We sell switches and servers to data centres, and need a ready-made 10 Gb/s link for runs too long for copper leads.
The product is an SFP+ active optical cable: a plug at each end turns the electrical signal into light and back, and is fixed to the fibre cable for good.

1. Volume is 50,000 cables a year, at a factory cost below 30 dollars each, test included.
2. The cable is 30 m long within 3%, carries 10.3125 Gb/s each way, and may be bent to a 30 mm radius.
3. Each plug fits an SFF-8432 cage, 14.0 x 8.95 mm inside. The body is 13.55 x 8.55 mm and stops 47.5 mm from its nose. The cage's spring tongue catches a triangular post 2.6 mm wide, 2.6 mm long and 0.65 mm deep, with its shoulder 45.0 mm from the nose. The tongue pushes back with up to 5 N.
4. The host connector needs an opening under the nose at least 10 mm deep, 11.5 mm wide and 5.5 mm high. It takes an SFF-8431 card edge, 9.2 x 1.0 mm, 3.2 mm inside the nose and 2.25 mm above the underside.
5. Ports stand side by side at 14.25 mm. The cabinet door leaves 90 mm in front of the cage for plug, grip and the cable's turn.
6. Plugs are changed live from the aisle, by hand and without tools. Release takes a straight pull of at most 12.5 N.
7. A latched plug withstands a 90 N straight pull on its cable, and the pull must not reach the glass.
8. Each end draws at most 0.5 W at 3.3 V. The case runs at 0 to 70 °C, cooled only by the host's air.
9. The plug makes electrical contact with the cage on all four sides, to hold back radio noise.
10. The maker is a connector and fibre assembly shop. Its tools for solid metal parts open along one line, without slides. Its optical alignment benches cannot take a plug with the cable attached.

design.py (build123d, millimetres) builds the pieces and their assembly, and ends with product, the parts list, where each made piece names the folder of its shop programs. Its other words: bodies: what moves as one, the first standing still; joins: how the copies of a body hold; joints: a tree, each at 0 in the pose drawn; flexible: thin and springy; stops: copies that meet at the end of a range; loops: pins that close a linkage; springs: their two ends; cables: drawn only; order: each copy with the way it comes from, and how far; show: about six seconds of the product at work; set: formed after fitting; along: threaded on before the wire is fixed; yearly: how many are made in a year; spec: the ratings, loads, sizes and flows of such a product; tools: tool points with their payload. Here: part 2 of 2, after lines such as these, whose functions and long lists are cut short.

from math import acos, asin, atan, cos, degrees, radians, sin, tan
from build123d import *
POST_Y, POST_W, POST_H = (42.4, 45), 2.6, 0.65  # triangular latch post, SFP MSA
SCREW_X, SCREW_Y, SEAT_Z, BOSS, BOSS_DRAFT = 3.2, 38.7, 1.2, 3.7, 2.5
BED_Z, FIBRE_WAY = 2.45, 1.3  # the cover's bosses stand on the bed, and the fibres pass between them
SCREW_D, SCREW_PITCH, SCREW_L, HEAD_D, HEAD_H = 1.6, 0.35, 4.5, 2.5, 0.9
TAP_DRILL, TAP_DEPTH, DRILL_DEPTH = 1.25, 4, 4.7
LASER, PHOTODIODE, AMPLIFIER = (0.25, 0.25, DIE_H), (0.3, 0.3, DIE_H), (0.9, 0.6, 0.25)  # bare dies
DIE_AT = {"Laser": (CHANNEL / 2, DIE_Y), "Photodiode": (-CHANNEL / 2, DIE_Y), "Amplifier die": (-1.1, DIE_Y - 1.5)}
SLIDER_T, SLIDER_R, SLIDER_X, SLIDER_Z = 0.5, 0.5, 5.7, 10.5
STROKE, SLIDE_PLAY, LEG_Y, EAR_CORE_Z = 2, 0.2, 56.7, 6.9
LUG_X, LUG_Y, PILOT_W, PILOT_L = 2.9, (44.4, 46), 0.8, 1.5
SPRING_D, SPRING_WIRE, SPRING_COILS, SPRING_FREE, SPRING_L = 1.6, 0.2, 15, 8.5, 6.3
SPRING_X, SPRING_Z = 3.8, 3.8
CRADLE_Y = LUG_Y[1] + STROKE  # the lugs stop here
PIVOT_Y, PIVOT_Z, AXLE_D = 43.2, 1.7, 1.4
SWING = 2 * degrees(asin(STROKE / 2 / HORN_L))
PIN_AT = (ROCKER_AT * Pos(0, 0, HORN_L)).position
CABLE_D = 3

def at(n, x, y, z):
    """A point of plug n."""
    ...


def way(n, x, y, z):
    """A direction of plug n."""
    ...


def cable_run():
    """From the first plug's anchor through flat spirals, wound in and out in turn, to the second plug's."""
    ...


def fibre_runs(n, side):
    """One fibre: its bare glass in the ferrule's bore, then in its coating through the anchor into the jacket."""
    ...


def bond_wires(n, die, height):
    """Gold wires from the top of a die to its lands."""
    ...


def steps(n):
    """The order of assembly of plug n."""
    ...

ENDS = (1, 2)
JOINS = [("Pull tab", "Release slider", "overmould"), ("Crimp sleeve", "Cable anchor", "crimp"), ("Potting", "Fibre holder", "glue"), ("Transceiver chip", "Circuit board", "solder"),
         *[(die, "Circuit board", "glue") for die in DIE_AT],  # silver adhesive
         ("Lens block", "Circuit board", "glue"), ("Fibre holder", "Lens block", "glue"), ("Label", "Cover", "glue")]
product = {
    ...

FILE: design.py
    "pieces": {
        "Housing": {"folder": "housing", "material": "zinc", "finish": "nickel"},
        "Cover": {"folder": "cover", "material": "zinc", "finish": "nickel",
                  "threads": [{"male": False, "d": SCREW_D, "pitch": SCREW_PITCH, "from": [x, SCREW_Y, BED_Z], "to": [x, SCREW_Y, BED_Z + TAP_DEPTH]} for x in (-SCREW_X, SCREW_X)]},
        "EMI collar": {"folder": "collar", "material": "stainless spring steel 301", "finish": "stainless steel", "flexible": True},
        "Release slider": {"folder": "slider", "material": "stainless steel 304", "finish": "stainless steel"},  # half-hard strip
        "Release rocker": {"folder": "rocker", "material": "zinc", "finish": "nickel"},
        "Pull tab": {"folder": "pull_tab", "material": "TPU", "finish": "#38383a plastic"},  # Shore 60 D
        "Return spring": {"folder": "spring", "material": "stainless steel 304", "finish": "stainless steel"},  # hard-drawn spring wire
        "Boot": {"folder": "boot", "material": "TPE", "finish": "#28282a plastic"},
        "Cable anchor": {"folder": "anchor", "material": "brass C360", "finish": "brass"},
        "Crimp sleeve": {"folder": "crimp_sleeve", "material": "copper", "finish": "copper", "set": True},
        "Potting": {"bought": "soft UV-curing acrylate potting resin", "material": "resin", "finish": "clear", "grams": 0.003},
        "Circuit board": {"folder": "board", "material": "FR4", "finish": "green plastic"},
        "Transceiver chip": {"bought": "10G programmable laser driver and limiting amplifier chip, QFN-32 5 x 5, 3.3 V 0.25 W", "finish": "black plastic", "grams": 0.07},
        "Laser": {"bought": "10G VCSEL die, 850 nm, 2.1 V 5 mA", "finish": "black plastic", "grams": 0.0001},
        "Photodiode": {"bought": "10G PIN photodiode die, 850 nm", "finish": "black plastic", "grams": 0.0001},
        "Amplifier die": {"bought": "10G transimpedance amplifier die, 3.3 V 0.07 W", "finish": "black plastic", "grams": 0.0003},
        "Thermal pad": {"folder": "thermal_pad", "material": "silicone", "finish": "#8fa3b8 plastic"},  # filled to 3 W/mK
        "Lens block": {"folder": "lens_block", "material": "PPSU", "finish": "clear"},
        "Fibre holder": {"bought": "short MT ferrule, 12 fibres, multimode, 6.4 x 2.5 x 4", "material": "PPS-GF40", "finish": "black plastic", "grams": 0.12},
        "Label": {"folder": "label", "material": "PET", "finish": "white plastic"},
        "Screw": {"bought": "precision pan head screw M1.6 x 4.5, head 2.5, cross recess, stainless", "material": "stainless steel 304", "finish": "stainless steel", "grams": 0.09,
                  "threads": [{"male": True, "d": SCREW_D, "pitch": SCREW_PITCH, "from": [0, 0, 0], "to": [0, 0, -SCREW_L]}]},
    },
    "bodies": {"frame": ["Housing-1"], **{f"slider {n}": [f"Release slider-{n}", f"Pull tab-{n}"] for n in ENDS}, **{f"rocker {n}": [f"Release rocker-{n}"] for n in ENDS}},
    "joins": [[f"{a}-{n}", f"{b}-{n}", how] for n in ENDS for a, b, how in JOINS],
    "joints": [*[{"name": f"release {n}", "type": "slide", "on": "frame", "moves": f"slider {n}", "at": at(n, 0, CRADLE_Y, SPRING_Z), "axis": way(n, 0, 1, 0), "range": [0, STROKE]} for n in ENDS],
               *[{"name": f"rock {n}", "type": "hinge", "on": "frame", "moves": f"rocker {n}", "at": at(n, 0, PIVOT_Y, PIVOT_Z), "axis": way(n, -1, 0, 0)} for n in ENDS]],
    "loops": [{"type": "slot", "between": [f"slider {n}", f"rocker {n}"], "at": at(n, SLIDER_X - SLIDER_T / 2, PIN_AT.Y, PIN_AT.Z), "axis": way(n, 1, 0, 0), "along": way(n, 0, 0, 1)} for n in ENDS],
    "stops": [{"joint": f"release {n}", "at": end, "between": [f"Release slider-{n}", f"Housing-{n}"]} for n in ENDS for end in (0, STROKE)],
    "springs": [{"copy": f"Return spring-{2 * n - 1 + k}", "from": [f"slider {n}", at(n, x, LUG_Y[1], SPRING_Z)], "to": ["frame", at(n, x, LUG_Y[1] + SPRING_L, SPRING_Z)]}
                for n in ENDS for k, x in enumerate((-SPRING_X, SPRING_X))],

    # The fibres run on loose inside the jacket, 0.3% longer than it; only their ends are drawn
    "cables": [{"d": CABLE_D, "finish": "#2fb8a8 plastic", "through": cable_run()},  # OM3 duplex, aramid yarn, PVC jacket
               *[run for n in ENDS for side in (-1, 1) for run in fibre_runs(n, side)],
               *[wire for n in ENDS for die, size in zip(DIE_AT, (LASER, PHOTODIODE, AMPLIFIER)) for wire in bond_wires(n, die, size[2])]],
    "order": [step for n in ENDS for step in steps(n)],
    "show": [{"light": True, "seconds": 1}, *[{"move": {f"release {n}": to}, "seconds": 1.2} for n in ENDS for to in (STROKE, 0)]],
    "spec": {"mates": [[f"Housing-{n}", "SFP module"] for n in ENDS],
             "swap": {"pull": way(1, 0, 1, 0), "grip": "Pull tab-1", "release": "release 1", "tools": False},
             "work": [{"drive": "release 1", "by": "finger", "out": "rock 1", "travel": round(SWING), "newtons": 12}],  # about 5 N of the cage's tongue on the toes
             "volts": 3.3, "watts": 0.7,  # both plugs together
             "loads": [{"on": "Housing-1", "newtons": 90, "way": way(1, 0, -1, 0), "at": at(1, 0, POST_Y[1], -POST_H / 2)},
                       {"joint": "release 1", "newtons": 12.5}]},
}
